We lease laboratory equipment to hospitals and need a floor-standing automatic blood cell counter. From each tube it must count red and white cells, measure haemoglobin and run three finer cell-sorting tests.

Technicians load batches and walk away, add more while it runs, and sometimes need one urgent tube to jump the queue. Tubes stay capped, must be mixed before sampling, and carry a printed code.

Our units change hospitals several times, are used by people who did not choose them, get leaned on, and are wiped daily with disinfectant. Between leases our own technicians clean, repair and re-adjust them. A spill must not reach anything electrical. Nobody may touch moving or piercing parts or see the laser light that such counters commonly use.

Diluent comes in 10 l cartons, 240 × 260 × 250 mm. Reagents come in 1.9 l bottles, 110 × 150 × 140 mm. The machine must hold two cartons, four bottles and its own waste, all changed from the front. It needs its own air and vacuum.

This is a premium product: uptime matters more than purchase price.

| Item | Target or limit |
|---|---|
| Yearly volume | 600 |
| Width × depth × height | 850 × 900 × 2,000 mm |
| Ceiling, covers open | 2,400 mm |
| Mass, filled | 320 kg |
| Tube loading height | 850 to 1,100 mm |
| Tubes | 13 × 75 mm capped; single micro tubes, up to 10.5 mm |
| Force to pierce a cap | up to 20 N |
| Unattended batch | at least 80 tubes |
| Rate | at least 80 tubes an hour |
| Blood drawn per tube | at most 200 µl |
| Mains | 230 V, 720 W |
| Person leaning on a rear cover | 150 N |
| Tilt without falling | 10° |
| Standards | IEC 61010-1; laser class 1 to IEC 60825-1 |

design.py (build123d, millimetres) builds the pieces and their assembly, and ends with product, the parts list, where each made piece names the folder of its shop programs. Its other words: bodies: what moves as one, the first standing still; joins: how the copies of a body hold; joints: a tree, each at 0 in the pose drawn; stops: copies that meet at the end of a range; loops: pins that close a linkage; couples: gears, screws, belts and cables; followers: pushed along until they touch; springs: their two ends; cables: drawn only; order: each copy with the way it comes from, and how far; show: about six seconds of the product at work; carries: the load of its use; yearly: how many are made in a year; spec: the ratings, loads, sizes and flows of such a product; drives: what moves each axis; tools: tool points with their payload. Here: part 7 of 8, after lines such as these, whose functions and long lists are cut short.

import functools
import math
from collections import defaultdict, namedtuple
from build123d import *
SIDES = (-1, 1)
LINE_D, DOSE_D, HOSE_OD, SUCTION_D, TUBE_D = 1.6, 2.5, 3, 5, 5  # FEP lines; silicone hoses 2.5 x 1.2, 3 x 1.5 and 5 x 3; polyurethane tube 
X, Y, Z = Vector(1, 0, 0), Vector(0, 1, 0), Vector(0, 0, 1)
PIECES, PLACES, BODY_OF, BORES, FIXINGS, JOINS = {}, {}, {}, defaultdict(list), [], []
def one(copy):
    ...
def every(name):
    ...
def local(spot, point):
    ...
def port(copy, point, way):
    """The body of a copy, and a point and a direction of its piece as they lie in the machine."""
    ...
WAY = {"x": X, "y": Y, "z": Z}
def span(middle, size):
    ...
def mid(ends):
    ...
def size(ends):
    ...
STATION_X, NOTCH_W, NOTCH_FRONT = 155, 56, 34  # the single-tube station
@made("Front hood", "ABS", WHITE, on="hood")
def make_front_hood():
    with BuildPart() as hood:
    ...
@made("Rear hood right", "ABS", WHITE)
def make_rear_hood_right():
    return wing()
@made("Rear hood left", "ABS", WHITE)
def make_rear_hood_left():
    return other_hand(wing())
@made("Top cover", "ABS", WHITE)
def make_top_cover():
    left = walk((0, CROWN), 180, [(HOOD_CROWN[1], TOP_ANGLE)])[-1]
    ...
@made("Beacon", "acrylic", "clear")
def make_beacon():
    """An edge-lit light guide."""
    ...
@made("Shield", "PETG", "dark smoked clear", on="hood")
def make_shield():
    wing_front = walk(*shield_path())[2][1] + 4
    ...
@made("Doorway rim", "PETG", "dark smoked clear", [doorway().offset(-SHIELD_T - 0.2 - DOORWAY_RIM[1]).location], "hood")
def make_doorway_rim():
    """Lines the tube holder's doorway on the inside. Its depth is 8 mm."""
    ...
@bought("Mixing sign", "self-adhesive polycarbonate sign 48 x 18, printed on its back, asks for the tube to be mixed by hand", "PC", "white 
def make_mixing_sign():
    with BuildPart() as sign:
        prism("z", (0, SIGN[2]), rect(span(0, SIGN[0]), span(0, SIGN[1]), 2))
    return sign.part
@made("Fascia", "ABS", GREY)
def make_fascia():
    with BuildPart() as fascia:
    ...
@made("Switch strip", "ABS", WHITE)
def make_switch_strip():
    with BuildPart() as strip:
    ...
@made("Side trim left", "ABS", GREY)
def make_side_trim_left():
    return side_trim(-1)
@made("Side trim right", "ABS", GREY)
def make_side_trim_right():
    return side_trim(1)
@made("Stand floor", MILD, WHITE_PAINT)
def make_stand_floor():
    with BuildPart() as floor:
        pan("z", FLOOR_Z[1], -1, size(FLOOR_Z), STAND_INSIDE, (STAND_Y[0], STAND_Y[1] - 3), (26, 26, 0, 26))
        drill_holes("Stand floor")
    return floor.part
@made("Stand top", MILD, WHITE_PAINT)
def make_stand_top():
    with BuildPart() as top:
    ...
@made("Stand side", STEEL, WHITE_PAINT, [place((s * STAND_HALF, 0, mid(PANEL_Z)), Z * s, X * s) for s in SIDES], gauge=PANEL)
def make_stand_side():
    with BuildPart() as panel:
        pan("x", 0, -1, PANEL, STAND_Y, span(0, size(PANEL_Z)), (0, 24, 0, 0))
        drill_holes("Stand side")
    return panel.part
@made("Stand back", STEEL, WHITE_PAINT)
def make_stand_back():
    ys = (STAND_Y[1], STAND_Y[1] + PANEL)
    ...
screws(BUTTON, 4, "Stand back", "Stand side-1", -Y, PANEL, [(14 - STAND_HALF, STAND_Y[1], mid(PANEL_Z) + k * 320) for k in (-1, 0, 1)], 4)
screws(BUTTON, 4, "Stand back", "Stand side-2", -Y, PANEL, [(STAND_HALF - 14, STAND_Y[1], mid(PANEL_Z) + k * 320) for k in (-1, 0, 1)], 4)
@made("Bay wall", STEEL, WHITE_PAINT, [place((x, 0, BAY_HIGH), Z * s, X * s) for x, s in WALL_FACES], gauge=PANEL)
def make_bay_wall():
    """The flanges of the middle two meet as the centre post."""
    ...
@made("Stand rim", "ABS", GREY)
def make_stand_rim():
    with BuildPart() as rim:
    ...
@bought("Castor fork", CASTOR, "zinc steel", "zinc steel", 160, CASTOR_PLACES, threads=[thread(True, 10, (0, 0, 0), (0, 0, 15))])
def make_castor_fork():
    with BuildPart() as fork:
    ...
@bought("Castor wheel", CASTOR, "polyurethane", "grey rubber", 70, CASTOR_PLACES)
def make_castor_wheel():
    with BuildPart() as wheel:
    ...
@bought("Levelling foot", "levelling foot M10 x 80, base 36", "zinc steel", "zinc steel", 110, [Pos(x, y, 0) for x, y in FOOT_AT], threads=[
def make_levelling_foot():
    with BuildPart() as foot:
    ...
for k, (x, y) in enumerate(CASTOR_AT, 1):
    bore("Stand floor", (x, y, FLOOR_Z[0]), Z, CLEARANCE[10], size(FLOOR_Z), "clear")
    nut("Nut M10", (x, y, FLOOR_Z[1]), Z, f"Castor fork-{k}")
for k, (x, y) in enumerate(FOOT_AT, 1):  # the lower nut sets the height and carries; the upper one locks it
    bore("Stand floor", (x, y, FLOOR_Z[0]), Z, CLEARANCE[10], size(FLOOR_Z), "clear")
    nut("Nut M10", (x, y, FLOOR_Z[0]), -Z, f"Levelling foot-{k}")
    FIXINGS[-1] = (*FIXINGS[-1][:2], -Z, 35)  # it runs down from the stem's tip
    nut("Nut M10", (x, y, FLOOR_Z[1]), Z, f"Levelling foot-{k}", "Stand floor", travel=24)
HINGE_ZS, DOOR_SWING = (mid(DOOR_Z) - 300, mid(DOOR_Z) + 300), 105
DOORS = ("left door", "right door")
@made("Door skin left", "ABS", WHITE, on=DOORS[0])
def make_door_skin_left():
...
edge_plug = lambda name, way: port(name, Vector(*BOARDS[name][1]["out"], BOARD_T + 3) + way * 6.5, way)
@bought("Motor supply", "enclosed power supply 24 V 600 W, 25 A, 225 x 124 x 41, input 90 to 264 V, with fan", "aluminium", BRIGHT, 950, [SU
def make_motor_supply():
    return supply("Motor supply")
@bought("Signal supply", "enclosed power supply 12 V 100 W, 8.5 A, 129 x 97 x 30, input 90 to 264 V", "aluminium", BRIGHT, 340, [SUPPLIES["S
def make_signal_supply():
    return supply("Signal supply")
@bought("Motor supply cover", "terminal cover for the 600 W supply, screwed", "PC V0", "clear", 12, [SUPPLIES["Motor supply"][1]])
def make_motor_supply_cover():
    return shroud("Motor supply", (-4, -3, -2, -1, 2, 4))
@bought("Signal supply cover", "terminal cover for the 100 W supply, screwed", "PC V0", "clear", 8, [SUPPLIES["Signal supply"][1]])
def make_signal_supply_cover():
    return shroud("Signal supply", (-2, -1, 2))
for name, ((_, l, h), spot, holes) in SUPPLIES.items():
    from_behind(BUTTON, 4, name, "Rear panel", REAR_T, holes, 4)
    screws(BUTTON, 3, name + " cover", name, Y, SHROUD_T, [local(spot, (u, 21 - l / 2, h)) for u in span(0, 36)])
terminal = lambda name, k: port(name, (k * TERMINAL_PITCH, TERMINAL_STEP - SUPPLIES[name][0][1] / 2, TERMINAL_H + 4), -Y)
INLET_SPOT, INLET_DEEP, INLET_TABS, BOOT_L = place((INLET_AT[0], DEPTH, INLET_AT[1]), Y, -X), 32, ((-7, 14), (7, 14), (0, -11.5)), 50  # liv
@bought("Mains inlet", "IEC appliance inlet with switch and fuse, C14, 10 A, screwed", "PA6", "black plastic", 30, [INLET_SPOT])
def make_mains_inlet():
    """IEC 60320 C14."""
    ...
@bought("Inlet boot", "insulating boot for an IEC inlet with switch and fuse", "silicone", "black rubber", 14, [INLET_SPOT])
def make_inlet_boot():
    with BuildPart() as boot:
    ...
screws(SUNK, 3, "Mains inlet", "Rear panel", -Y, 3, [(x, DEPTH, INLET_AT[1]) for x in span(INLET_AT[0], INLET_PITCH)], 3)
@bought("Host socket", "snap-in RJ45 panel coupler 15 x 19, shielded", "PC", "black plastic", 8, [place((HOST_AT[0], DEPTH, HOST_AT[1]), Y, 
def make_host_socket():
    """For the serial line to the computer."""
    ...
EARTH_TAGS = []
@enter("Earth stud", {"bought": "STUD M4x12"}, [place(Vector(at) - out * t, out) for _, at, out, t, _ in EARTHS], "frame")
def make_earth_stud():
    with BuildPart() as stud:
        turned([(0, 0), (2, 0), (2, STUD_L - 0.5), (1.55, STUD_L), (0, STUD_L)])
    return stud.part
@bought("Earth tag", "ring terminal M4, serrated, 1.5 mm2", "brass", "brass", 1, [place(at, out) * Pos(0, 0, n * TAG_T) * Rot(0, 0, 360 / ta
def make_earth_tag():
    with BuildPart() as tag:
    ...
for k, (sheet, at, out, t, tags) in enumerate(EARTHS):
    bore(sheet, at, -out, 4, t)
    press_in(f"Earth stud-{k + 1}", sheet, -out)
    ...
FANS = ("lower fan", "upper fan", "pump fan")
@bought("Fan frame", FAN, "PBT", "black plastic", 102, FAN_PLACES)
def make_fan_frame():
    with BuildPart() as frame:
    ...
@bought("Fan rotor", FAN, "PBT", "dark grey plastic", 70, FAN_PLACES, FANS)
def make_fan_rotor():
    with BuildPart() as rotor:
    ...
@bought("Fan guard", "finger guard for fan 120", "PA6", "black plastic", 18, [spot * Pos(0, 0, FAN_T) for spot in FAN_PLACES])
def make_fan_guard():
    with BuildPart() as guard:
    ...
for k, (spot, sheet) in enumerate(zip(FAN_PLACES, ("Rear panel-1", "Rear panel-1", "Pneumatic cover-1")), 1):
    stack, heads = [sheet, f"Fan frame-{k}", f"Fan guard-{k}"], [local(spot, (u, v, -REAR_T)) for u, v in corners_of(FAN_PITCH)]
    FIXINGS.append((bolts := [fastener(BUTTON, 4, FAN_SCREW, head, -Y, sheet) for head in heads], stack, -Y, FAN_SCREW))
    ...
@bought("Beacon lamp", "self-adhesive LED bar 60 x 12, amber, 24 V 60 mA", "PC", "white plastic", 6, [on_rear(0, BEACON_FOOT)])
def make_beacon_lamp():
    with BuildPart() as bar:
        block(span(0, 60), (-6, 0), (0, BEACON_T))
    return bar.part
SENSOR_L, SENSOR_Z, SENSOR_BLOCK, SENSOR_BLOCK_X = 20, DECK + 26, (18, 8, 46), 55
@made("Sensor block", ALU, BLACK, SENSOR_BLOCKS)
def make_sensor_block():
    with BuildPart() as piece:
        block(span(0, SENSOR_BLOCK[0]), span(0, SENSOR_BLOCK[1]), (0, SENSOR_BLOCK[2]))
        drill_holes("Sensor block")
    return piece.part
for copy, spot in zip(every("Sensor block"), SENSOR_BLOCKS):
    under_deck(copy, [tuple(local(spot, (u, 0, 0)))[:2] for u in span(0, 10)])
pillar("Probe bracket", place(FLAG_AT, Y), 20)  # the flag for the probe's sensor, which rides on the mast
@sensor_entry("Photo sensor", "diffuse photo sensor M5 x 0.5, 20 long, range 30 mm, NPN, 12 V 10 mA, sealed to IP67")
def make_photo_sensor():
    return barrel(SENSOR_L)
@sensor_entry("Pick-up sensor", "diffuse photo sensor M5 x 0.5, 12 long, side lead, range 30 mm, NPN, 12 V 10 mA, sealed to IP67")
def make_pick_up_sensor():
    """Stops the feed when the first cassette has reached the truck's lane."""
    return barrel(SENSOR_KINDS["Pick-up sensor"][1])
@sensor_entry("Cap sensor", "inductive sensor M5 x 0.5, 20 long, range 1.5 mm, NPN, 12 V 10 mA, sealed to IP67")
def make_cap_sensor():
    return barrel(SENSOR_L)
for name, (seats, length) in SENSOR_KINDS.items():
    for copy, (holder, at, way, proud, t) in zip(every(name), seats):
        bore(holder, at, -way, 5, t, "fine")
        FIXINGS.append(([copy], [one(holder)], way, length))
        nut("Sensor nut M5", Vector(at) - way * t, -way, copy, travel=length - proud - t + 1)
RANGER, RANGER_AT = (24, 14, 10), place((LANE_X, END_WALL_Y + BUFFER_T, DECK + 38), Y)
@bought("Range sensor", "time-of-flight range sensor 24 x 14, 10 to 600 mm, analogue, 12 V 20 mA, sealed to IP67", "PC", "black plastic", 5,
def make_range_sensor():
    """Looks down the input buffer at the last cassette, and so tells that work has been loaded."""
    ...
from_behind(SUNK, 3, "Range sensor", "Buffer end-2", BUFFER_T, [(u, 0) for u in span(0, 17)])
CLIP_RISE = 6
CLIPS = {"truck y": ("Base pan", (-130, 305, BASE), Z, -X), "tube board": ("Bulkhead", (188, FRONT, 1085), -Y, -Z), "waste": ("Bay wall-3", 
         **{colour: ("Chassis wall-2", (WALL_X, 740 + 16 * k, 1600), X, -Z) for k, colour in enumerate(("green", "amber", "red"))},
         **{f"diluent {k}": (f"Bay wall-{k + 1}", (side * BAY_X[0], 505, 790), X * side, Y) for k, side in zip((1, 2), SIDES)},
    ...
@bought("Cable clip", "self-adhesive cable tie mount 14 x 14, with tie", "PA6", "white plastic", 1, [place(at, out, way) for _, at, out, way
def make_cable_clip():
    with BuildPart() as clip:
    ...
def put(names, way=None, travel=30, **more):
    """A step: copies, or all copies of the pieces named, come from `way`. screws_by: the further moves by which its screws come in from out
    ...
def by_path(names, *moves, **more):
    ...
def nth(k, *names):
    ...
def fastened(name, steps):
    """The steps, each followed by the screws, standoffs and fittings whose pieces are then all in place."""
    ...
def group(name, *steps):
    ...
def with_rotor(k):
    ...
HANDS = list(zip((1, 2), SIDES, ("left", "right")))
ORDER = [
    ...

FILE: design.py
    group("chambers", put("Chamber block"), put("Cartridge heater", X, 35), put("Mixing chamber", Z, 50), put("Chamber stopper", Z)),
    group("bulkhead", put("Bulkhead"), put(every("Grommet")[:len(GROMMETS)], -Y), put(["@photometer 1", "@photometer 2"], -Y), put("@sampling valve", -Y), put(["Code reader", "Metering pump", "Drip trough", "Rack shim"], -Y),
          put(["Rack", "Sampler frame"], -Y), put(["@chambers", "Distribution valve", "@port block 1"], -Y), put(ROW_PUMPS + ["Counting bath", "Splitter", "Count regulator", "@port block 2"], Y), put("Bath stopper", Z), put("@photometer 3", Y),
          put(["@blood shelf", "Loop shelf-2"], -Y)),
    *[group(f"manifold {k}", put(f"Manifold-{k}"), put(every("Solenoid valve")[BANK * (k - 1):BANK * k], Z)) for k in (1, 2, 3)],
    group("isolator", put("Isolator chamber"), put("Isolator stopper", Z)),
    group("liquid shelf", put("Shelf-2"), put(every("Shelf edging")[:4] + every("Shelf grommet")[:2], Z), put(["@manifold 1", "@manifold 2"], Z), put("Diluent pump", -Z), put(["@isolator", "Dosing pump", "Shelf dam-1", "Valve board", "Dosing board"], Z)),
    group("cell", put("Cell yoke"), put("Cell cap-1", -Z, 45), by_path("Cell seal-1", Z * 4, -Y * 30), by_path("Flow cell", Z * 3, -Y * 30), by_path("Cell seal-2", Z * 2, -Y * 30), put("Cell cap-2", Z, 45)),
    group("lens", put("Optic post-2"), put("Lens stage", X), put("Lens", X)),
    group("front screen", put("Front screen"), put("Cable entry-1", -Y)),
    group("rear screen", put("Rear screen"), put("Cable entry-2", Y)),
    group("ring detector", put("Optic post-3"), put("Ring board", -X)),
    group("spot detector", put("Optic post-4"), put("Spot board", -X)),
    group("bench", put("Optical plate"), put(["Optic post-1", "@lens"], Z), put("Laser", -X, 50), put("@cell", Z), put(["@ring detector", "@spot detector"], Z), put("@front screen", -Y), put("@rear screen", Y), put("Laser cover", Z, 170)),
    group("laser shelf", put("Shelf-3"), put(every("Shelf edging")[4:] + every("Shelf grommet")[2:], Z), put("@bench", Z), put(["@manifold 3", "Shelf dam-2", "Controller board", "Signal board"], Z)),
    group("drip tray", put("Drip tray"), put("Leak sensor", Z)),
    *[group(f"cassette {k}", put(f"Cassette-{k}"), put(every("Cassette insert")[2 * k - 2:2 * k], -Z), put(f"Cassette glide-{k}", -Z), put(f"Tube gripper-{k}", Z)) for k in (1, 2)],
    group("top cover", put("Top cover"), put("Cover rib", -Z)),
    group("rear", put("Rear panel"), put("Rear rail", -Y), put("Alignment hatch", Y), put(["Motor supply", "Signal supply", "Beacon"], -Y), put(["Beacon lamp", "Motor supply cover", "Signal supply cover"], -Y), *[put(nth(k, "Fan frame", "Fan rotor"), -Y) for k in (1, 2)], put(every("Fan guard")[:2], -Y),
          put(["Mains inlet", "Host socket"], Y, 40), put("Inlet boot", -Y, 40)),
    *[group(f"{hand} wing", put(f"Rear hood {hand}"), put(every("Cover block")[2 * k:2 * k + 2], X * -side), put(f"Wing rib-{k}", -Z)) for k, side, hand in HANDS],
    group("strip", put("Switch strip"), put(every("Cover block")[:2], Y, 50), put(["Standby switch", "Blue lamp"], -Y)),
    group("fascia", put("Fascia"), put("Fascia block", Y, 70)),
    group("shield", put("Shield"), put("Doorway rim", Y, 140), put("Mixing sign", -Y, 20)),
    group("hood", put("Front hood"), *[put(f"{colour} lamp", normal, 20) for colour, (_, normal) in zip(("Green", "Amber", "Red"), LAMP_SPOTS)],
          *[put(every(name)[2 * k - 2:2 * k], X * -side) for k, side, _ in HANDS for name in ("Hood boss", "Shield strap")], put("Key boss", -X), put("Hood key", -X), put("Hood arm", Y, 200), put("@shield", -Y, 60),
          *[put(copies, X * side) for k, side, _ in HANDS for copies in (HINGE_PINS[side][-1][0], nth(k, "Gas spring tube", "Gas spring rod"))]),
    group("analyzer", put("Base pan"), put("Leg", -Z), put("Base grommet", Z), put("Shelf-1", Z), put("@drip tray", Z), put("Chassis wall-1", -X), put("@liquid shelf", X), put("@laser shelf", X), put("Chassis wall-2", X), put("Hood switch", X), put("@bulkhead", -Y, 120),
          put("@probe unit", -Y, 70), by_path(["Chain lower run", "Chain upper run"], X * 20, Z * 14, Y * 2, -X * 340),
          *[put(every("Motor board")[2 * k - 2:2 * k] + every("Grommet")[len(GROMMETS):][3 * k - 3:3 * k] + nth(k, "Window edging"), X * side) for k, side, _ in HANDS],
          put("@transport", -Y, 720), by_path("@cassette 1", X * 125, Z * 42, -Y * 220, aside={"Detent ball-1": list(Y * BALL_OUT)}), by_path("@cassette 2", Z * 42, -Y * 180),
          put("@fascia", -Y, 80), put("@strip", -Y, 60, screws_by=[Y * 20, -Z * 70]), put("Side trim left", -X), put("Side trim right", X),
          put("@hood", Z, 900, turn={"at": [0, *PIVOT], "axis": list(-X), "angle": 35}), *[put(HINGE_PINS[side][k][0], Y, 170, screws_by=[Y * 170]) for side in SIDES for k in (1, 2, 3, 0)],
          put("Rear cleat", Y, 50), put("@rear", Y, 60), put("@top cover", Z, 100), put("@left wing", -X, 240), put("@right wing", X, 240)),
    *[group(f"foot {k}", put(f"Levelling foot-{k}")) for k in range(1, 5)],
    group("pneumatic cover", put("Pneumatic cover"), put(nth(3, "Fan frame", "Fan rotor"), -Y), put("Fan guard-3", -Y)),
    group("trap", put("Waste trap"), put(["Inlet check valve", "Outlet check valve"], Z)),
    group("receiver", put("Air receiver")),
    group("partition", put("Pneumatic partition"), put("Pump grommet-3", X)),
    group("pneumatic supply", put("Pneumatic chassis"), put(every("Pump grommet")[:2], Z), put("Rubber foot", -Z), put("Pump relay", Y, 200), put("@partition", Y, 220), put(["Compressor", "@trap"], Y, 200),
          by_path("@receiver", Z * 8, Y * 200), by_path("Vacuum filter", Z * 15, Y * 200), put("@pneumatic cover", Y, 220)),
    *[group(f"filled {vessel}", put(vessel), put(switch, Z, 250)) for switch, vessel in LEVEL_SWITCHES],
    *[group(f"{hand} door", put(f"Door plate-{k}"), *[put(nth(n, "Hinge arm", "Hinge cup"), Y) for n in (2 * k - 1, 2 * k)], put(f"Door skin {hand}", -Y), put(f"Kick panel {hand}", -Y)) for k, _, hand in HANDS],
]
ORDER += fastened("machine", [
    put("Stand floor"), *[put(wall, Z) for wall in every("Bay wall")], put("Stand side-1", -X), put("Stand side-2", X), put("Stand top", Z, 50), *[put(nth(k, "Castor fork", "Castor wheel"), -Z, 20) for k in range(1, 5)],
    *[put(f"@foot {k}", -Z) for k in range(1, 5)], *[put(nth(k, "Slide track", "Slide runner"), X * way, screws_by=[X * way * 10, -Y * 520]) for k, way in zip(range(1, 9), (1, -1) * 4)],
    put("Reagent tray", -Y, 500, screws_by=[Z * 60, -Y * 520]), by_path("Tray liner", Z * 60, -Y * 520),
    by_path([f"@filled {vessel}" for _, vessel in LEVEL_SWITCHES], Z * 64, -Y * 420), put("Stand rim", Z, 50), put("Rim grommet", Z), put("@analyzer", Z, 40, screws_by=[-Z * 40, -Y * 760]), *[put(f"@{hand} door", -Y, 90, screws_by=[Y * 720]) for _, _, hand in HANDS],
    put("@pneumatic supply", Y, 260), put("Stand back", Y)])

# ================================================================ axes

def joint(name, kind, on, moves, at, axis, ends=None, **more):
    return {"name": name, "type": kind, "on": on, "moves": moves, "at": list(at), "axis": list(axis), **({"range": list(ends)} if ends else {}), **more}


def spindle(body, copy, on="frame"):
    """The hinge of what turns all round about the z axis of a copy."""
    return joint(body, "hinge", on, body, *port(copy, (0, 0, 0), Z)[1:])


def stops(name, ends, pairs):
    return [{"joint": name, "at": at, "between": [one(a), one(b)]} for at, (a, b) in zip(ends, pairs)]


def drive(name, fixed, moving, rated, peak, speed):
    return {"joint": name, "by": [one(fixed), one(moving)], "rated": rated, "peak": peak, "speed": speed, "brake": False}


def rolling(pulley, arm, along):
    """Millimetres along a slide for a degree of the pulley, whose belt or rack lies at `arm` from its axis."""
    return math.radians(port(pulley, (0, 0, 0), Z)[2].cross(arm).dot(along))


shifted = lambda ends, by: [v - by for v in ends]
RANGES = {"truck x": shifted((-TRUCK_REACH, TRUCK_REACH), READ_X), "truck y": shifted(TRUCK_Y, LANE_D), **dict.fromkeys(PUSHER_BODIES, (0, FEED_TRAVEL)), **dict.fromkeys(PAWL_BODIES, (0, PAWL_FOLD)), "output pusher": (0, KICK_TRAVEL), "traverse": shifted(TRAVERSE, PROBE_X),
          "stripper": (0, STRIP_STROKE), "probe": (0, PROBE_STROKE), "foot": (0, FOOT_GIVE), "detent ball": (BALL_OUT - BALL_STROKE, BALL_OUT), "tube holder": (0, TUBE_TRAVEL), "hood": (0, HOOD_LIFT)}
SLIDES = [("truck x", "frame", "carriage", (READ_X, ROD_YS[0], ROD_Z), X), ("truck y", "carriage", "truck", Y_BLOCK.position, Y), *[(body, "frame", body, on_rod(k, PAWL_Y), -Y) for k, body in enumerate(PUSHER_BODIES)],
          ("output pusher", "frame", "output pusher", KICK_BLOCK.position, Y), ("traverse", "frame", "traverse", (mid(SLIDE_X), GANTRY_YS[1], GANTRY_Z), X), ("stripper", "traverse", "stripper", Z_BLOCKS[1].position, -Z),
          ("probe", "stripper", "probe", Z_BLOCKS[0].position, -Z), ("foot", "stripper", "foot", (PROBE_X, PROBE_Y, KEEPER_AT.Z), Z), ("detent ball", "mixer", "detent ball", DETENT_AT.position, Y),
          ("tube holder", "frame", "tube holder", TUBE_BLOCK.position, Y)]

JOINTS = [joint(name, "slide", on, moves, at, axis, RANGES[name]) for name, on, moves, at, axis in SLIDES] + [
    *[joint(body, "hinge", PUSHER_BODIES[k], body, *port(f"Feed pawl-{k + 1}", (PAWL_PIVOT, 0, 0), Z)[1:], RANGES[body]) for k, body in enumerate(PAWL_BODIES)],
    joint("mixer", "hinge", "frame", "mixer", (MIX_X, *MIX_AXIS), -X, (0, MIX_TILT)),
    joint("sampling valve", "hinge", "frame", "sampling pad", *port("Sampling pad", (0, 0, mid(PAD_ZS[1:3])), Z)[1:], (0, PAD_TURN)),
    joint("cassette", "slide", "frame", "cassette", CASSETTE_AT[1].position, X, shifted((-LANE_X, LANE_X), READ_X), lifts_off=True, after={"tube holder": TUBE_TRAVEL}),  # the truck's magnets draw it, in x and y, over the flat deck
    joint("tongue", "slide", "mixer", "mixer cassette", (MIX_X, MIX_PLATE_Y[0] - 2, TONGUE_Z), X, (0, CASSETTE[0]), comes_out=True, holds_by=["Detent ball-1", "Cassette-1"]),  # in use, TONGUE_SHIFT frees it and it leaves to the front
    joint("hood", "hinge", "frame", "hood", (0, *PIVOT), -X, RANGES["hood"], holds_by=nth(1, "Gas spring tube", "Gas spring rod")),
    *[spindle(body, f"Stepper shaft-{k + 1}", on) for k, (_, _, on, body) in enumerate(MOTORS)], spindle("feed shaft", "Feed motor shaft"),
    *[spindle(body, f"Idler-{k + 1}", BODY_OF[one(plate)]) for k, (_, _, plate, body) in enumerate(IDLERS)],
    spindle("probe rotor", "Lift rotor-1", "probe"), spindle("stripper rotor", "Lift rotor-2", "traverse"), spindle("station screw", "Station screw"), *map(spindle, FANS, every("Fan rotor"))]
for k, side, hand in HANDS:
    JOINTS += [joint(f"{hand} spring eye", "hinge", "hood", f"{hand} spring tube", SPRING_PLACES[k - 1].position, X),
               joint(f"{hand} gas spring", "slide", f"{hand} spring tube", f"{hand} spring rod", SPRING_PLACES[k - 1].position, SPRING_WAY.normalized(), (-5, SPRING_STROKE - 5)),
               joint(f"{hand} door", "hinge", "frame", f"{hand} door", local(HINGE_PLACES[2 * k - 1], (-CONCEALED_HINGE_PX, 0, CONCEALED_HINGE_PZ)), Z * side, (0, DOOR_SWING), holds_by=nth(2 * k, "Hinge arm", "Hinge cup"))]
JOINTS += [joint(tray, "slide", "frame", tray, SLIDE_PLACES[2 * k].position, -Y, (0, TRAY_TRAVEL), after={DOORS[k // 2]: DOOR_SWING}, holds_by=nth(2 * k + 1, "Slide track", "Slide runner")) for k, tray in enumerate(TRAYS)]
STOPS = [stop for name, pairs in {
    "truck x": [("Long ball bush-1", stop) for stop in every("Truck stop")], "truck y": [("Truck block", stop) for stop in Y_STOPS],
    **{body: [(PUSHERS[k], f"Rod foot-{2 * k + n}") for n in (2, 1)] for k, body in enumerate(PUSHER_BODIES)}, **{body: [(f"Feed pawl-{k + 1}", PUSHERS[k])] * 2 for k, body in enumerate(PAWL_BODIES)}, "foot": [("Stripper foot", FOOT_KEEPER)] * 2,
    "output pusher": [("Output pusher", "End plate left")] * 2, "traverse": [("Long ball bush-2", stop) for stop in every("Gantry stop")], "stripper": [("Mast block-2", Z_STOPS[1]), ("Head plate", "Lift motor-2")],
    "probe": [("Mast block-1", Z_STOPS[0]), ("Probe bracket", "Foot plate")], "tube holder": [("Station block", stop) for stop in TUBE_STOPS], "hood": [("Hood arm-2", pin[1]) for pin in HINGE_PINS[1][2:4]]}.items() for stop in stops(name, RANGES[name], pairs)]
STOPS += [stop for k, tray in enumerate(TRAYS) for stop in stops(tray, (0, TRAY_TRAVEL), [nth(2 * k + 1, "Slide runner", "Slide track")] * 2)]
BELTS = [("truck x", "truck x shaft", 1, "Idler-1", "Truck belt-1", 1, X), ("truck y", "truck y shaft", 2, "Idler-2", "Carriage belt-1", 2, Y),
         ("input pusher", "feed shaft", 4, "Idler-3", "Feed belt-1", 3, -Y), ("inner pusher", "feed shaft", 5, "Idler-4", "Feed belt-2", 4, -Y)]  # slide, shaft, pulley, idler, belt, clamp, way
# The output pusher has no couple: the truck's magnet plate pushes it, and its spring brings it back
COUPLES = [{"follows": BODY_OF[idler], "drive": shaft, "between": [idler, f"Pulley-{k}"], "belt": loop} for _, shaft, k, idler, loop, _, _ in BELTS]
COUPLES += [{"follows": shaft, "drive": slide, "ratio": 1 / rolling(f"Pulley-{k}", CLAMPS[n - 1][1] * PITCH_R, way), "between": [f"Pulley-{k}", f"Belt clamp-{n}"], "belt": loop} for slide, shaft, k, _, loop, n, way in BELTS[:3]]
COUPLES += [{"follows": "inner pusher", "drive": "feed shaft", "ratio": 1 / COUPLES[-1]["ratio"], "between": ["Belt clamp-4", "Pulley-5"], "belt": "Feed belt-2"}]
COUPLES += [{"follows": "mixer shaft", "drive": "mixer", "between": ["Pulley-3", "Mixer pulley-1"], "belt": "Mixer belt-1"},
            {"follows": "traverse shaft", "drive": "traverse", "ratio": 1 / rolling("Stepper shaft-4", Y * PINION_TEETH / 2, -X), "between": ["Pinion-1", "Rack-1"], "unit": True},
            {"follows": "stripper rotor", "drive": "stripper", "ratio": -360 / LEAD, "between": ["Lift rotor-2", "Lead screw-1"], "unit": True},
            {"follows": "probe rotor", "drive": "probe", "ratio": 360 / LEAD, "between": ["Lift rotor-1", "Lead screw-1"], "unit": True},
            {"follows": "station screw", "drive": "tube holder", "ratio": 360 / STATION_LEAD, "between": ["Station screw-1", "Station nut-1"], "unit": True}]
# A 42 mm stepper gives 0.2 N m running and 0.42 holding: 31 and 66 N at the belts' 6.4 mm, 25 and 52 N at the pinion's 8 mm.
DRIVES = [drive("truck x", *with_rotor(1), 30, 65, 200), drive("truck y", *with_rotor(2), 30, 65, 100), drive("mixer", *with_rotor(3), 0.6, 1.2, 180), drive("traverse", *with_rotor(4), 25, 52, 200),
          drive("input pusher", "Feed motor", "Feed motor shaft", 30, 65, 50), drive("stripper", *nth(2, "Lift motor", "Lift rotor"), 45, 90, 80), drive("probe", *nth(1, "Lift motor", "Lift rotor"), 45, 90, 80),
          drive("tube holder", "Station motor", "Station screw", 40, 90, 50), drive("sampling valve", "Sampling valve", "Sampling pad", 0.2, 0.3, 300),
          *[drive(fan, *nth(k + 1, "Fan frame", "Fan rotor"), 0.008, 0.012, 13800) for k, fan in enumerate(FANS)]]
CAP_TOP = CASSETTE_Z + SEAT[2] + 80  # a 13 x 75 tube with its cap, sunk a little into the seat
ON_CAP, IN_TUBE, OUTPUT_X, STRIKE_Y = FOOT_Z - CAP_TOP + 3, 76, -LANE_X - READ_X, KICK_Y[0] - BLOCK_W / 2 - LANE_D
SHOW = [{"move": {"tube holder": TUBE_TRAVEL, "input pusher": 300, "mixer": MIX_TILT, "truck y": 30}, "seconds": 1},
        {"move": {"mixer": 0, "truck x": -125, "truck y": STRIKE_Y - 5}, "seconds": 0.75}, {"move": {"traverse": MIX_X - PROBE_X, "truck x": -250}, "seconds": 1}, {"move": {"truck x": RANGES["truck x"][0], "stripper": ON_CAP}, "seconds": 0.5},
        {"move": {"truck y": STRIKE_Y}, "seconds": 0.1},
        {"move": {"truck y": STRIKE_Y + KICK_TRAVEL, "output pusher": KICK_TRAVEL, "probe": IN_TUBE}, "seconds": 0.6}, {"move": {"truck y": STRIKE_Y - 5, "output pusher": 0, "sampling valve": PAD_TURN}, "seconds": 0.4},
        {"move": {"truck x": -250, "probe": 0}, "seconds": 0.5}, {"move": {"truck x": 0, "truck y": 0, "stripper": 0}, "seconds": 0.8},
        {"move": {"truck x": OUTPUT_X, "cassette": OUTPUT_X, "traverse": STATION_X - PROBE_X + POCKETS[0][0], "input pusher": 0}, "seconds": 1.4}]

# ================================================================ cables and hoses

# the corners of each run on the frame: every word moves one coordinate, or two joined by a comma, to that place
WAYS = {
    "live": "y720 z1110 x-346 y763",
    "neutral": "y725 z1116 x-334 y763",
    "earth": "y730 z955 x-240 z974.5",
    "supply earth": "y745 x-322 z1135 y763",
    "base earth": "y709.5 x-250",
    "chassis earth": "y750 z970 x-210 z990.5",
    "stand earth": "z918 x-200 z1010 y545 x110 y620 z817 y730.5 x230",
    "pump earth": "",
    "mains on": "z1125 x-230 y695 z1070 x235 z1150 y763 x274",
    "relay feed": "z1145 x230 y720 z1055 y685 x90 y595 z475 x50 z520 x-15 z440 x-120 y630 x-155 y563",
    "compressor": "z440 x-70 z178",
    "24 V": "z1130 x-225 y585 z1245 x-25 y714.4",
    "0 V": "z1130 y735 z1155 x-225 z1265 y585 x-25 y721.6",
    "12 V": "z1155 y725 z1181.5 y745 x245 z1490 x161",
    "motor rail 1": "z1240 y615 x-130 z1055 y695 x-205 y765 x-235 y742 z1101",
    "bus 1": "z1490 y775 x-185 y735 x-250 z1225 y670 z1101",
    "motor rail 2": "z1235 y625 x-135 z1070 y690 x-230 z1216 y742",
    "bus 2": "z1485 y780 x-185 y740 x-250 z1216 y670",
    "motor rail 3": "z1260 y585 x205 z1101 y625 x240 y658",
    "bus 3": "z1480 y775 x185 y745 x205 z1300 y775 z1101 x225 y730",
    "motor rail 4": "z1255 y585 x200 z1216 y625 x240 y658",
    "bus 4": "z1485 y780 x185 y730 x230 z1216",
    "bus 5": "z1490 x0 z1460 y615 x-140 z1290 y700 x-161",
    "bus 6": "z1490 y675 x85 y625 z1275 y700 x29",
    "dosing rail": "z1245 y740 x165 y718",
    "hood relay": "y433,z1028 y575 z1255 x-83 y727",
    "hood sense": "y440,z1038 y485 z1360 x105 z1495 y685 x75",
    "signals": "z1495 y745 x-95",
    "host": "y735 x245 z1490 x163 y708",
    "truck x": "z965 y240 z910 y705 x-255 z1135 y742 x-230 z1159",
    "mixer": "y315 x-200 y686 x-235 z1159",
    "aspiration pump": "y264 x-200 y625 z1159 x-235 y658",
    "sample pump 1": "y680 z1065 x-230 z1220 y742 z1274",
    "sample pump 2": "y690 z1065 x-235 z1274 y714",
    "sample pump 3": "y460 z1070 x-185 y686 x-210 y665 x-230 z1274 y686",
    "distribution valve": "z1610 x115 y350 x-150 y485 x-130 z1440 x-185 y585 z1274 x-225 y658",
    "input pusher": "y720 x240 z1050 y658 z1159",
    "tube holder": "z986 x185 y665 z1065 y686 x225 z1159",
    "sheath pump 1": "y460 x10 y685 z1060 x230 y714 z1159",
    "sheath pump 2": "y690 z1050 x240 z1159 y742",
    "dilution pump": "y555 z1025 x220 z1205 y742 x240 z1274",
    "truck y": "x-214.6 y714 x-235 z1159",
    "traverse": "x-125.5 y354 x145 y525 x125 z1274 x225 y658",
    "stripper": "x-125.5 y354 x145 y520 x125 z1295 x225 y686 z1274",
    "probe": "x-125.5 y354 x150 y525 x130 z1310 y585 x205 y714 x225 z1274",
    "stripper sensor": "x-134.5 y354 x-150 y565 x105 z1480 y655",
    "probe sensor": "x-134.5 y354 x-150 y565 x15 y670 z1480 x30",
    "cap sensor": "x-134.5 y354 x-150 y550 x45 z1490 y685",
    "truck x sensor": "y530 x205 z1360 x140 z1465 y640 x30 z1485 y655",
    "truck y sensor": "y25 z915 y170 x200 y580 z1360 x80 z1485 x45 y655",
    "feed sensor": "x260 z1035 y740 x245 z1490 x160 z1476 y640 x60 y655",
    "mixer sensor": "y315 z1100 x-60 y335 z1190 y595 x80 z1485 x95 y655 x75",
    "traverse sensor": "y349 z1440 x110 y625 x90 z1480 y655",
    "station sensor": "x200 y350 z1360 y480 x95 z1445 y610 z1485 x55 y655 x30 y670 x45",
    "arrived sensor": "x-175 y315 x-115 z1300 y610 z1455 y635 x60 z1480 y670",
    "full sensor": "x-209 z1355 x-140 y605 z1460 x75 z1490 y670",
    "on mixer sensor": "y265 x75 z1290 y535 x105 z1490 y670 z1476 x90",
    "pick-up sensor": "y165 z1035 y745 x350 z1195 x250 z1500 x30 y685",
    "curtain": "z1017 y550 z1230 x130 y610 z1479 y685 x90",
    "loaded sensor": "y710 x225 z1500 y740 x75 z1485 y685 x60",
    "label reader": "x135 z1045 y535 z1490 x115 y670 x145",
    "carton 1 level": "y530 x-40 y620 x115 z1237 y765 x27 y745",
    "carton 2 level": "y615 x100 z1250 y745 x40",
    "pack 1 level": "y540 z815 y600 x95 z1227 y685 x53 y745",
    "pack 2 level": "y545 z795 y610 x95 z1210 x66 z1230 y745",
    "pack 3 level": "y545 x25 z785 y605 x105 z1230 x79 y745",
    "pack 4 level": "y540 x92 z455 y590 z1060 y615 z1230 y745",
    "can level": "y540 z770 y615 x105 z1230 y745",
    "leak lead": "z965 x20 y625 x118 z1230 y745",
    "vacuum lead": "z1230 y455 x110 y625 x131 y745",
    "sheath lead": "z1565 y355 z1470 x144 y510 x125 z1235 y745 x144",
    "air lead": "y600 x-5 z780 x125 z1210 x157 z1235 y745",
    "compressor lead": "z349 y610 z445 x-5 z785 x129 z1227 y655",
    "trap lead": "z383 x160 z460 y615 x115 z1230 x157 y655",
    "fan 3 lead": "x-138 z440 x-5 y605 z780 x125 z1210 x143 z1227 y655",
    "valve 9 lead": "z1273 y485 x27 z1235 y655",
    "valve 10 lead": "z1280 y655 x39",
    "valve 11 lead": "z1523 y590 x80 z1255 x51 y655",
    "valve 12 lead": "z1530 x85 z1235 y635 x63 y655",
    "valve 13 lead": "z1523 y585 x83 z1320 y620 z1270 y694",
    "valve 14 lead": "z1523 y560 z1455 y620 x95 z1230 y694",
    "valve 15 lead": "z1525 x80 z1227 x125 y694 x107",
    "dose 1 lead": "y505 x-25 y635 x75 y655",
    "dose 2 lead": "y505 z1265 y655 x87",
    "dose 3 lead": "y635 z1220 x99 z1240 y655",
    "dose 4 lead": "y630 z1220 x111 z1240 y655",
    "tube board": "z1045 x140 y535 x130 z1305 y605 z1472 x145 y655",
    "code reader": "z1280 x80 y490 z1479 x163 y670",
    "thermistor": "x130 y330 x145 z1474 y645 x109 y670",
    "standby switch 1": "y55 z895 y35 z910 y315 x205 y515 z1360 x124 z1485 y655",
    "standby switch 2": "y55 x110 y35 z915 y320 z935 x200 y530 z1350 x126 z1485 y655",
    "green lamp": "z1515 y720 z1495 y750 x-110 y610 z1290 y745 x-151",
    "amber lamp": "z1510 x230 z1480 y735 x-139 y620 z1435 y725 z1250 y745",
    "red lamp": "z1505 x225 y585 z1315 x-127 y725 z1250 y745",
    "blue lead": "y37 z915 y315 x-205 y585 z1235 x-135 y745 z1255 x-115",
    "beacon lead": "x40 y755 x20 z1470 x-103 y625 z1440 y745",
    "laser lead": "x-135 y470 x50 y450 z1500 y505 z1470 x-91 y620 z1325 y745",
    "sampling valve lead": "z1275 y275 z1295 x-120 y745 x-163",
    "diluent lead": "y610 x-79 z1250 y745",
    "heater lead": "x125 y350 z1470 x150 y525 x90 z1235 y710 x-33 y745",
    "fan 1 lead": "x-85 y745 x-61",
    "fan 2 lead": "x-85 y625 z1440 y745 x-47",
    "valve 1 lead": "z1274 y580 x-163 z1229 y655",
    "valve 2 lead": "z1280 x-151 y655",
    "valve 3 lead": "z1285 x-139 y655",
    "valve 4 lead": "z1290 x-127 y655",
    "valve 5 lead": "z1295 x-115 y655",
    "valve 6 lead": "z1300 x-103 y655",
    "valve 7 lead": "z1276 y625 x-70 z1245 x-91 y655",
    "valve 8 lead": "z1310 x-5 y655 x-30 z1245 x-79",
    "red bath signal": "y620 x-80 z1485 x-161 y655",
    "white bath signal": "y625 x-90 z1485 x-143 y655",
    "ring signal": "z1500 y450 x40 y515 x-89 y655",
    "spot signal": "z1500 y450 x110 y655 x-71",
    "blood in signal": "y270 x-105 z1285 y335 z1440 y585 z1485 x-53 y655",
    "blood out signal": "y275 z1300 x-110 y335 z1440 y485 z1490 x-65 y655 x-35",
    "haemoglobin signal": "y575 z1460 x-107 z1490 y655",
    "electrode-1": "y436 x15 y465 x80 z1500 y490 z1510 x-127.5 y655",
    "electrode-2": "y435 x15 y465 x90 z1500 y615 z1480 x-122.5 y655",
    "probe hose": "x-62 x-72,y302 x-82",
    "wash": "x-130 y339.5 z1487 x-88 z1210 y385 x-139",
    "wash drain": "x-130 y346.5 z1487 x-88 z1230 x51 z1210",
    "diluent 1": "y530 z825 y580 x115 z1115 y435 x-40",
    "diluent feed 1": "z1128 x-84.5 y485 z1210 x-175 y437",
    "diluent 2": "y605 x100 z1121 x40 y435",
    "diluent feed 2": "z1128 y343 x84.5 z1210 x-8 y437",
    "reagent 1": "y535 z790 x-45 y610 x100 z1290 x-59 y482",
    "reagent 2": "y530 x-45 z810 y600 x100 z1285 y482 x45",
    "reagent 3": "y535 x-45 z460 y585 x120 z1210 x-59 y560 z1285 y524",
    "reagent 4": "y535 x-50 z805 y600 x105 z1285 x45 y524",
    "vacuum": "z403 x8 y610 z370 y655",
    "charge": "z365 y605 x-224 y639",
    "pressure": "z403 y705 x65 y667 x153",
    "waste": "x1 z1250 x35 y590 x120 z475 y643 x177",
    "waste out": "y535 x215 z470 y667 x177",
    "blood in": "z1166 x-44 z1220 y282",
    "blood out": "x38 y315 z1166 y302 x62",
    "sample": "x60 y330 x0 z1475 y418",
    "sheath 1 out": "z1160 y330 x-91.5 y343 z1470 x-146 y355 z1520 y338",
    "sheath on": "x-20 z1475 y395 z1518 x0",
    "sheath 2 out": "z1140 x84.5 z1270 y330 z1440 y346.5 z1475 x40 y390 z1558 x0",
    "cell waste": "z1598 y465 z1500 x30 y485 x10 z1460 x22",
    "cell flush": "z1546 y350 z1472 x-150 y490 x44 z1460",
    "chamber 1 out": "z1550 x75 y312 z1562",
    "loop 1 drain": "x65 y355 x145 y485 x-15 z1460 x-44",
    "pump 1 out": "z1190 y360 x-135 y339.5 x-84.5 z1455 x55 z1560 y300.4 x82 z1548.2",
    "chamber 2 out": "z1549.9 y315 x80 y291",
    "loop 2 drain": "x75 y310 x60 y355 x145 y485 x-22 z1460",
    "pump 2 out": "z1190 x-91.5 z1475 y330 x65 z1545 y284.8 z1566.8",
    "chamber 3 out": "z1560 x82 y280 z1574.1 y291",
    "loop 3 drain": "x55 z1545 y330 x145 y485 x0 z1460",
    "pump 3 out": "z1205 y380 z1220 y343 z1455 x60 z1555 y308.7 x82 z1571",
    "aspiration": "z1272 x-60 y275 z1233 x-155 y301",
    "lyse": "z1364 y372",
    "bath 1 dose": "z1098 x30 y360 z1115 x-50 y315 z1185 x30 y282 z1220",
    "bath 1 in": "x-40 z1295 x-100 y365 x-70 y345 z1399 x-52",
    "bath 2 dose": "z1110 y335 x-50 y310 z1185 x-3 y282",
    "bath 2 in": "z1193 x35 y315 z1295 x70 y345 z1399 x28",
    "chamber 1 dose": "z1285 y335 x-100 y282 x-45 z1232",
    "chamber 1 in": "x-36 z1305 x-210 z1460 x-155 y315 z1655 x-32 y296",
    "chamber 2 dose": "z1280 x75 y282 z1232",
    "chamber 2 in": "x35 z1285 x88 y339.5 z1610 x110 y296 z1660 x4",
    "chamber 3 dose": "z1290 y330 x70 y282 x-3",
    "chamber 3 in": "z1300 x75 y343 x91.5 z1625 x115 y315 x40 z1655 y296",
    "bath 1 rinse": "y390 z1290 x-140 z1364 x-48",
    "bath 2 rinse": "y390 z1364 y410 x32",
    "chamber rinse": "y370 z1290 x-100 y309 x-225 z1595",
    "bath 1 drain": "z1235 x73 y380 z1210",
    "bath 2 drain": "z1275 x120",
    "photometer drain": "z1400 x95 y385 z1210",
    "isolator vacuum": "y445 x-143 z1378 y345",
    "count vacuum": "z1275 y380 x117 z1210",
    "isolator drain": "y460 z1235 x84.5 y390 x139 z1210",
    "pump diluent": "z1235 y465 x120 y485 z1185 y338 x165 z1151",
    "backwash": "x-65 z1120 y301 x-140 z1240 x-175",
    "relief": "z1568 x-145 y480 z1460 x-81 y532",
    "chamber drain": "x81 z1210 y460 x176 y437",
    "trough drain": "z1085 x-50 z1105 y420 z940 x-28",
    "pump 1 in": "z1099 x-70 y370 x-158 y346",
    "chamber 1 rinse": "z1656 y275 x-40 y296",
    "pump 2 in": "z1119 y370 x-112 z1099 y346",
    "chamber 2 rinse": "z1660 y275 x-4 y296",
    "pump 3 in": "z1100 x-15 y370 x-66 y346",
    "chamber 3 rinse": "z1627 y275 x32 z1656 y296",
    "sweep 1": "y350 x-17 z1327 y371",
    "aperture 1": "x-79 y505 z1300 x-6",
    "sheath 1 in": "z1105 y370 x-20 y346",
    "dilution 1 in": "z1110 y360 x72 y339",
    "sweep 2": "z1300 y371 x63 z1327",
    "aperture 2": "x1 z1305 x-20 y505 x6",
    "sheath 2 in": "z1105 x55 y370 x26 y346",
    "dilution 2 in": "z1099 y375 x91.5 y353 x72",
}
WIRE, SIGNAL, MAINS, EARTH, HOSE, TUBE, CABLES, RUNS = "black rubber", "grey plastic", "brown plastic", "green plastic", "clear", "blue plastic", [], {}


def run(d, start, legs, end=None, radius=None):
    """Points and directions from a terminal along legs, and on to another, with corners rounded to a radius, or to over three diameters."""
    corners, points = [Vector(start[1])], []
    for word in legs.split():
        corners.append(corners[-1] + sum((WAY[leg[0]] * (float(leg[1:]) - corners[-1].dot(WAY[leg[0]])) for leg in word.split(",")), Vector()))
    corners += [Vector(end[1])] if end else []
    ways = [(b - a).normalized() for a, b in zip(corners, corners[1:])]
    for corner, a, b in zip(corners[1:], ways, ways[1:]):
        back = (radius or 3.2 * d) * math.tan(math.radians(a.get_angle(b)) / 2)
        points += [(corner - a * back, a), (corner + b * back, b)]
    return [[start[0], [round(v, 2) for v in at], [round(v, 3) for v in way]] for at, way in [(corners[0], ways[0]), *points, (corners[-1], ways[-1])]]


def cable(name, d, finish, start, end, *moving):
    """A run on the frame from start to end. moving: the runs (start, legs) before it, on moving links; a free loop hangs between each two, long enough for the whole travel but drawn short"""
    RUNS[name] = d, start, end, moving
    through = [point for part in moving for point in run(d, *part)] + run(d, start, WAYS.get(name, ""), end)
    CABLES.append({"d": d, "finish": finish, "through": through})


def at(body, point, way):
    return body, Vector(point), way


def socket(copy, side=NEMA, length=NEMA_L):
    return port(copy, (0, -side / 2 - 4, 4 - length), -Y)


def clipped(name):
    sheet, foot, out, way = CLIPS[name]
    return at(BODY_OF[one(sheet)], Vector(foot) + out * CLIP_RISE - way * 3, way)


def chained(name, d, finish, end, column, layer, start, legs, *moving):
    """A lead of the probe unit: along legs on the carriage, up to the chain, round it in one of its nine places, and on to its end."""
    y, rise = CHAIN_Y + 6 * column, 3.3 * layer
    top, low, r = CHAIN_TOP + rise, CHAIN_Z - rise, CHAIN_R + rise
    on_carriage = start, f"{legs} z{top} x{CHAIN_MOVING - 13 - 3 * column} y{y} x{CHAIN_MOVING + 1}"
    bend = at("traverse", (CHAIN_MOVING + CHAIN_LINK, y, top), X), f"x{CHAIN_BEND + r} z{low} x{CHAIN_BEND - 2}", None, r - 0.5
    cable(name, d, finish, at("frame", (CHAIN_FIXED + CHAIN_END, y, low), -X), end, *moving, on_carriage, bend)


def hanging(x, y, z):
    """The carriage's side of a loop that follows the probe or the stripper down."""
    return at("traverse", (x, y, z), Z)


def pin(board, key, du=0, dv=0):
    u, v = BOARDS[board][1][key]
    return port(board, (u + du, v + dv, BOARD_T + PLUG_H), Z)


tail = lambda copy: port(copy, (0, 0, SENSOR_L), Z)
pump_socket = lambda copy: port(copy, (0, PUMP_YS[0] + 4, 46), Z)
relay_end = lambda u, side: port("Pump relay", (u, side * RELAY[1] / 2, RELAY[2] / 2), Y * side)
driver = lambda k, key: plug(f"Motor board-{k}", key)
tag_end = lambda stud, k: port(EARTH_TAGS[stud][k], (0, -10.5, 5), Z)
output, dosing, control, amplifier = (functools.partial(plug, f"{name} board") for name in ("Valve", "Dosing", "Controller", "Signal"))

# Rails: mains 100 to 264 V, 8 A, from the fused and switched inlet to both supplies, and through the pump relay to the compressor. All live terminals are under a boot or a screwed cover.
#   The inlet's earth goes to a stud of its own; from a second stud in that panel it goes on to the supplies, base pan, chassis, stand and pneumatic supply.
#   Each three-core lead is drawn to one terminal beside its own three
#   24 V, 25 A, motor supply -> valve board. From there, through the hood relay and a 5 A fuse each, to the motor boards; through 6.3 A to valves, heater, diluent pump, fans, lamps and dosing board.
#   12 V, 8.5 A, signal supply -> controller board, through 2 A; behind that, resettable fuses of 0.3 A for the sensors, 0.75 A for the two readers and 0.5 A for the signal board.
#   Each large board makes its own 5 V, 0.5 A; the signal board makes its quiet rails with linear regulators.
# Motor board 1: truck x, truck y (flat cable), mixer, aspiration pump. 2: three sample pumps, distribution valve. 3: input pusher, tube holder, two sheath pumps.
#   4: traverse, stripper, probe, dilution pump. Each channel is a DRV8825 at quarter steps, 2.2 A, on four cores of 0.34 mm2; three more bring back the index of a pump or of the valve.
# Controller inputs: eight home sensors; cassettes loaded, at the pick-up place, on the mixer, arrived and output full; cap; hood; light curtain; warmer's thermistor, tube board, standby switch, two readers, host.
#   There are no brakes, encoders or stop button. One contact of the hood switch lies in series with the coil of the hood relay, and so cuts the motors;
#   the other holds the drivers' enable line, and so stops them too and puts the laser out. A broken lead counts as an open hood.
# Dosing board: valves 9 to 15, four dosing pumps, pump relay, trap valve and pump fan; level switches of cartons, packs, waste can and trap, leak sensor, count vacuum, sheath pressure and air pressure.
#   Each switch has one sheathed lead of two cores.
# Signal board: two aperture heads, the flow cell's electrodes (direct current and radio frequency), three light gates, ring and spot detectors.
for name, finish, start, end in zip(("live", "neutral", "earth"), (MAINS, "blue plastic", EARTH), INLET_TABS, (terminal("Motor supply", -4), terminal("Motor supply", -3), tag_end(0, 0))):
    cable(name, 2.5, finish, port("Mains inlet", (*start, -INLET_DEEP), -Z), end)
for name, start, end in [("supply", tag_end(1, 0), terminal("Motor supply", -2)), ("base", tag_end(1, 1), tag_end(2, 0)), ("chassis", tag_end(1, 2), tag_end(3, 0)),
                         ("stand", tag_end(2, 1), tag_end(4, 0)), ("pump", tag_end(4, 1), tag_end(5, 0))]:
    cable(f"{name} earth", 2.5, EARTH, start, end)
cable("mains on", 5, WIRE, terminal("Motor supply", -1), terminal("Signal supply", -2))
cable("relay feed", 5, WIRE, terminal("Signal supply", -1), relay_end(15, -1))
cable("compressor", 5, WIRE, relay_end(-15, -1), port("Compressor", (0, -62, 82), -Y))
cable("24 V", 3.6, "red plastic", terminal("Motor supply", 4), pin("Valve board", "supply", dv=-3.6))
cable("0 V", 3.6, WIRE, terminal("Motor supply", 2), pin("Valve board", "supply", dv=3.6))
cable("12 V", 3, "red plastic", terminal("Signal supply", 2), control("supply"))
for k in range(1, 5):
    cable(f"motor rail {k}", 3.5, "red plastic", output(f"motors {k}"), driver(k, "power"))
    cable(f"bus {k}", 3, SIGNAL, control(f"bus {k}"), driver(k, "bus"))
cable("bus 5", 3, SIGNAL, control("bus 5"), output("bus"))
cable("bus 6", 3, SIGNAL, control("bus 6"), dosing("bus"))
cable("dosing rail", 3, "red plastic", output("dosing"), dosing("supply"))
for name, v, end in (("hood relay", -6, output("hood")), ("hood sense", 6, control("hood"))):
    cable(name, 3, "#c9a227 plastic", port("Hood switch", (SWITCH_ALONG[1], v, SWITCH_BODY[1] / 2), X), end)
cable("signals", 3, SIGNAL, control("signals"), amplifier("signals"))
cable("host", 3, SIGNAL, port("Host socket", (0, 0, -28), -Z), control("host"))
for name, start, end in [("truck x", socket("Stepper-1"), driver(1, "a")), ("mixer", socket("Stepper-3"), driver(1, "c")), ("aspiration pump", pump_socket("Metering pump"), driver(1, "d")),
                         *[(f"sample pump {k}", pump_socket(f"Sample pump-{k}"), driver(2, key)) for k, key in zip((1, 2, 3), "abc")], ("distribution valve", port("Distribution valve", (0, -25, 5), -Y), driver(2, "d")),
                         ("input pusher", socket("Feed motor"), driver(3, "a")), ("tube holder", socket("Station motor", length=34), driver(3, "b")),
                         *[(f"sheath pump {k}", pump_socket(f"Sheath pump-{k}"), driver(3, key)) for k, key in zip((1, 2), "cd")], ("dilution pump", pump_socket("Dilution pump"), driver(4, "d"))]:
    cable(name, 3, WIRE, start, end)
cable("truck y", 1, "white plastic", clipped("truck y"), driver(1, "b"), (socket("Stepper-2"), "z910 x55"))
chained("traverse", 3, WIRE, driver(4, "a"), 1, 0, socket("Stepper-4"), "y254 x52")
chained("stripper", 3, WIRE, driver(4, "b"), 1, -1, socket("Lift motor-2", NEMA14, NEMA14_L), "x127")
chained("probe", 3, WIRE, driver(4, "c"), 1, 1, hanging(47, SCREW_Y - 6, 1190), "", (socket("Lift motor-1", NEMA14, NEMA14_L), "x63 z1295"))
SENSOR_ENDS = dict(zip(SENSOR_PLUGS, [*map(tail, every("Photo sensor")), port("Pick-up sensor", (2.5, 0, 10.5), X), tail("Cap sensor")]))
chained("stripper sensor", 2, SIGNAL, control("stripper"), -1, 0, SENSOR_ENDS.pop("stripper"), "x48 z1490 y260")
chained("probe sensor", 2, SIGNAL, control("probe"), -1, -1, hanging(82, 221, 1500), "", (SENSOR_ENDS.pop("probe"), "x116 z1470"))
chained("cap sensor", 2, SIGNAL, control("cap"), -1, 1, hanging(100, 221, 1500), "", (SENSOR_ENDS.pop("cap"), "z1166 x118 y246 z1470"))
for name, start in SENSOR_ENDS.items():
    cable(f"{name} sensor", 2, SIGNAL, start, control(name))
cable("curtain", 3, SIGNAL, port("Light curtain", (6, size(CURTAIN_Z) / 2, 10), Y), control("curtain"))
cable("loaded sensor", 2, SIGNAL, port("Range sensor", (0, 0, RANGER[2]), Z), control("loaded"))
cable("label reader", 3, SIGNAL, port("Label reader", (LABEL_READER[0] / 2, 0, 90), X), control("labels"))
for name, (switch, _), legs in zip(LEVEL_PLUGS, LEVEL_SWITCHES, ["z774 y300"] * 2 + ["z370 y400", "z362 y400"] * 2 + ["z414 y340"]):
    cable(f"{name} level", 2.5, SIGNAL, clipped(name), dosing(name), (port(switch, (0, 0, LEVEL_HEAD), Z), legs))
for name, start in [("leak", port("Leak sensor", (8, 0, 12), Z)), ("vacuum", port("Count regulator", (-8, -REGULATOR[1] / 2, 20), -Y)), ("sheath", PRESSURE_END), ("air", port("Air receiver", (0, -RECEIVER[0] / 2 - 14, RECEIVER[1] - 40), -Y)),
                    ("compressor", relay_end(0, 1)), ("trap", port("Waste trap", (-38, 0, TRAP_TOP - 12), Z)),
                    ("fan 3", port("Fan frame-3", (-FAN_SIZE / 2 + 0.2, 0, 12), -X)), *[(key, port(copy, (0, 0, VALVE[2]), Z)) for key, copy in zip(DRAIN_PLUGS, every("Solenoid valve")[8:])],
                    *[(key, port(copy, (0, 12.5, 40), Y)) for key, copy in zip(DOSE_PLUGS, every("Dosing pump"))]]:
    cable(f"{name} lead", 2.5, WIRE, start, dosing(name))
cable("tube board", 1, "white plastic", clipped("tube board"), control("tube"), (edge_plug("Tube board", X), "x183 y100 z1060"))
cable("code reader", 3, SIGNAL, port("Code reader", (0, READER[1] / 2, 15), Y), control("reader"))
cable("thermistor", 1.5, SIGNAL, port("Cartridge heater", (2, 0, 0), -Z), control("warmer"))
for k, side in enumerate(SIDES, 1):
    cable(f"standby switch {k}", 1.2, SIGNAL, port("Standby switch", (5 * side, 0, -18), -Z), pin("Controller board", "standby", side))
for k, colour in enumerate(("green", "amber", "red")):
    cable(f"{colour} lamp", 3, WIRE, clipped(colour), output(colour),
          (port(f"{colour.title()} lamp", (0, 0, -13), -Z), f"y{118 - 5 * k} x212 z{1474 + 4 * k} y{470 - 4 * k} z{1568 + 4 * k} x226,y{495 - 4 * k} y{690 - 4 * k} z1612"))
for name, start in [("blue", port("Blue lamp", (0, 0, -13), -Z)), ("beacon", port("Beacon lamp", (30, -3, 6), X)), ("laser", port("Laser", (0, 0, -20), -Z)), ("sampling valve", port("Sampling valve", (20, 36, 8), Y)),
                    ("diluent", port("Diluent pump", (0, -20, 30), -Y)), ("heater", port("Cartridge heater", (-1, 0, 0), -Z)), *[(f"fan {k}", port(f"Fan frame-{k}", (-FAN_SIZE / 2 + 0.2, 0, 12), -X)) for k in (1, 2)],
                    *[(key, port(copy, (0, 0, VALVE[2]), Z)) for key, copy in zip(VALVE_PLUGS, every("Solenoid valve"))]]:
    cable(f"{name} lead", 3, WIRE, start, output(name))
for name, start in [*[(key, port(copy, (0, 0, 18), Z)) for key, copy in zip(SIGNAL_PLUGS, every("Aperture head"))], ("ring", edge_plug("Ring board", -Y)), ("spot", edge_plug("Spot board", -Y)),
                    *[(key, port(copy, (0, 0, 2), Z)) for key, copy in zip(("blood in", "blood out", "haemoglobin"), every("Light gate"))]]:
    cable(f"{name} signal", 3, SIGNAL, start, amplifier(name))
for side, copy in zip(SIDES, every("Electrode")):
    cable(copy.lower(), 1.5, SIGNAL, port(copy, (0, 0, 4), Z), pin("Signal board", "cell", 2.5 * side))

# Blood: the aspiration pump draws 165 ul through the probe and on, with air behind it, until both detectors see it; 70 ul lie between them, across the sampling valve.
#   The pump then runs backward and washes that line with diluent. The blood's lines are FEP 1.6 x 0.5, in compression unions: about 200 ul from the probe's tip to the first detector.
# Each of the valve's five portions is pushed out by a metered dose of its own: the baths' by the two heads of the dilution pump, the chambers' by their reagents' dosing pumps.
# The fourth dosing pump lyses the second bath.
# Valves 1 to 5 give diluent: through a choke for the probe's wash, for each bath's rinse, through two chokes for the sweep behind the apertures (65 ul/s each), and for the chambers' rinse.
# Valves 6 to 10 give vacuum: for the wash, for each bath's drain, through the count regulator for the isolator chamber and so the apertures (20 kPa, less 0.5 in their hoses), and for that chamber's drain.
# Valves 11 to 13 draw each chamber's mixture into its loop of the distribution valve. Its sample pump pushes it from there into the flow cell, inside the sheath of two more pumps; valve 14 lets the outflow go.
#   No blood enters a pump. After each count, the chambers are rinsed and drained through their loops, and the sample pumps flush the line to the cell. Valve 15 draws a clot back out of the channel.
#   These lines are FEP 1.6 x 0.8 (to the cell, 1.6 x 0.5) in compression fittings, which hold more than the pumps' motors can give.
# All waste is drawn into the trap through a check valve, and blown from there through another into the can, only between counts. The compressor's air goes through the receiver, whose spill valve holds 0.8 bar.
# Air and waste run in polyurethane tube, 10 bar, between push-in fittings. The other hoses are silicone, stretched over their spigots; they see 0.5 bar, or are open to a vented vessel.
FEED_ENDS = [[port("Diluent pump", (x, y, 60), Z) for y in span(0, 20)] for x in span(0, 80)]
TRAP_ENDS = [port("Waste trap", (x, y, TRAP_TOP + CHECK[1] * (x > 0)), Z) for x, y in TRAP_PORTS]
RECEIVER_ENDS = [port("Air receiver", (0, y, RECEIVER[1] + SPIGOT_H), Z) for y in span(0, 32)]
UNION_ENDS = [port(copy, (0, 0, UNION_L), Z) for copy in every("Tube union")]

(DILUENT_END, DILUENT_TEE), (VACUUM_END, VACUUM_LINK), (SPILL_END, DRAIN_END) = GALLERY_ENDS
cable("probe hose", LINE_D, HOSE, clipped("probe hose"), UNION_ENDS[0], (port("Probe union", (0, 0, UNION_L), Z), "z1315 x64 z1300"), (hanging(52, PROBE_Y, 1200), f"z{clipped('carriage hose')[1].Z} y{LOOP_YS[0]} x60"),
      (clipped("carriage hose"), f"x{LOOP_BEND + size(LOOP_YS) / 2} y{LOOP_YS[1]} x{LOOP_BEND - 2}", None, size(LOOP_YS) / 2 - 0.5))
chained("wash", HOSE_OD, HOSE, VALVE_ENDS[1], 0, -1, hanging(100, 216, 1500), "", (WASH_PORTS[0], "x65.5 y241 x112 z1470"))
chained("wash drain", HOSE_OD, HOSE, VALVE_ENDS[6], 0, 1, hanging(112, 216, 1500), "", (WASH_PORTS[1], "x125 y238 x112,y259 z1470"))
for k, (carton, end) in enumerate(zip(every("Diluent carton"), (DILUENT_END, DILUENT_TEE[0])), 1):
    cable(f"diluent {k}", SUCTION_D, HOSE, clipped(f"diluent {k}"), FEED_ENDS[k - 1][0], (port(carton, (0, 0, CARTON[2] + 20), Z), "z790 y300"))
    cable(f"diluent feed {k}", HOSE_OD, HOSE, FEED_ENDS[k - 1][1], end)
for k, (pack, pump) in enumerate(zip(every("Reagent pack"), DOSER_ENDS), 1):
    cable(f"reagent {k}", HOSE_OD, HOSE, clipped(f"reagent {k}"), pump[0], (port(pack, (0, 0, PACK[2] + 20), Z), f"z{CLIPS[f'reagent {k}'][1][2]} y370"))
for name, start, end in [("vacuum", TRAP_ENDS[0], port("Vacuum filter", (0, 0, FILTER_H), Z)), ("charge", port("Compressor", (-HEAD_X, 0, HEAD_TOP + SPIGOT_H), Z), RECEIVER_ENDS[0]),
                         ("pressure", RECEIVER_ENDS[1], TRAP_ENDS[1]), ("waste", VACUUM_END, TRAP_ENDS[2])]:
    cable(name, TUBE_D, TUBE, start, end)
cable("waste out", TUBE_D, TUBE, clipped("waste"), TRAP_ENDS[3], (port("Waste can", (0, 0, WASTE_CAN[2] + 20), Z), "z430 y340"))
LINES = [("blood in", *UNION_ENDS[1:3]), ("blood out", *UNION_ENDS[3:5]), ("sample", SELECTOR_ENDS[0], CELL_ENDS[0][0]), ("sheath 1 out", SHEATH_ENDS[0][1], GUARD_ENDS[1]), ("sheath on", GUARD_ENDS[0], CELL_ENDS[0][1]),
         ("sheath 2 out", SHEATH_ENDS[1][1], CELL_ENDS[1][1]), ("cell waste", CELL_ENDS[1][0], VALVE_ENDS[14]), ("cell flush", FLUSH_END, VALVE_ENDS[15])]
DOSES = [("aspiration", CUVETTE_ENDS[1][0], ASPIRATOR_ENDS[1]), ("lyse", DOSER_ENDS[3][1], BATH_ENDS[1][1][1])]
HOSES = [("bath 1 rinse", VALVE_ENDS[2], BATH_ENDS[0][1]), ("bath 2 rinse", VALVE_ENDS[3], BATH_ENDS[1][1][0]), ("chamber rinse", VALVE_ENDS[5], RINSE_END),
         ("bath 1 drain", BATH_ENDS[0][2], VALVE_ENDS[7]), ("bath 2 drain", BATH_ENDS[1][2], CUVETTE_ENDS[2][1]), ("photometer drain", CUVETTE_ENDS[2][0], VALVE_ENDS[8]),
         ("isolator vacuum", ISOLATOR_ENDS[1], REGULATOR_ENDS[0]), ("count vacuum", REGULATOR_ENDS[1], VALVE_ENDS[9]), ("isolator drain", ISOLATOR_ENDS[0], VALVE_ENDS[10]),
         ("pump diluent", DILUENT_TEE[1], SPLITTER_ENDS[0]), ("backwash", SPLITTER_ENDS[1], ASPIRATOR_ENDS[0]), ("relief", RELIEF_END, SPILL_END),
         ("chamber drain", DRAIN_END, VACUUM_LINK), ("trough drain", TROUGH_END, port("Leak sensor", (-8, 0, 20), Z))]
for name, pump, (inlet, outlet), vessel in zip(("bath 1", "bath 2", "chamber 1", "chamber 2", "chamber 3"), DILUTION_ENDS + DOSER_ENDS, PORTIONS, BATH_ENDS + CHAMBER_ENDS):
    DOSES += [(f"{name} dose", pump[1], inlet), (f"{name} in", outlet, vessel[0])]
for k in (1, 2, 3):
    fill, drain, push = SELECTOR_ENDS[3 * k - 2:3 * k + 1]
    LINES += [(f"chamber {k} out", CHAMBER_ENDS[k - 1][2], fill), (f"loop {k} drain", drain, VALVE_ENDS[k + 10]), (f"pump {k} out", SAMPLE_ENDS[k - 1][1], push)]
    HOSES += [(f"pump {k} in", SPLITTER_ENDS[k + 1], SAMPLE_ENDS[k - 1][0]), (f"chamber {k} rinse", RINSE_ENDS[k - 1], CHAMBER_ENDS[k - 1][1])]
for k in (1, 2):
    HOSES += [(f"sweep {k}", VALVE_ENDS[4][k - 1], HEAD_ENDS[k - 1][0]), (f"aperture {k}", HEAD_ENDS[k - 1][1], inlet_of("Isolator stopper", DRIP_INLETS[k - 1])),
              (f"sheath {k} in", SPLITTER_ENDS[k + 4], SHEATH_ENDS[k - 1][0]), (f"dilution {k} in", SPLITTER_ENDS[k + 6], DILUTION_ENDS[k - 1][0])]
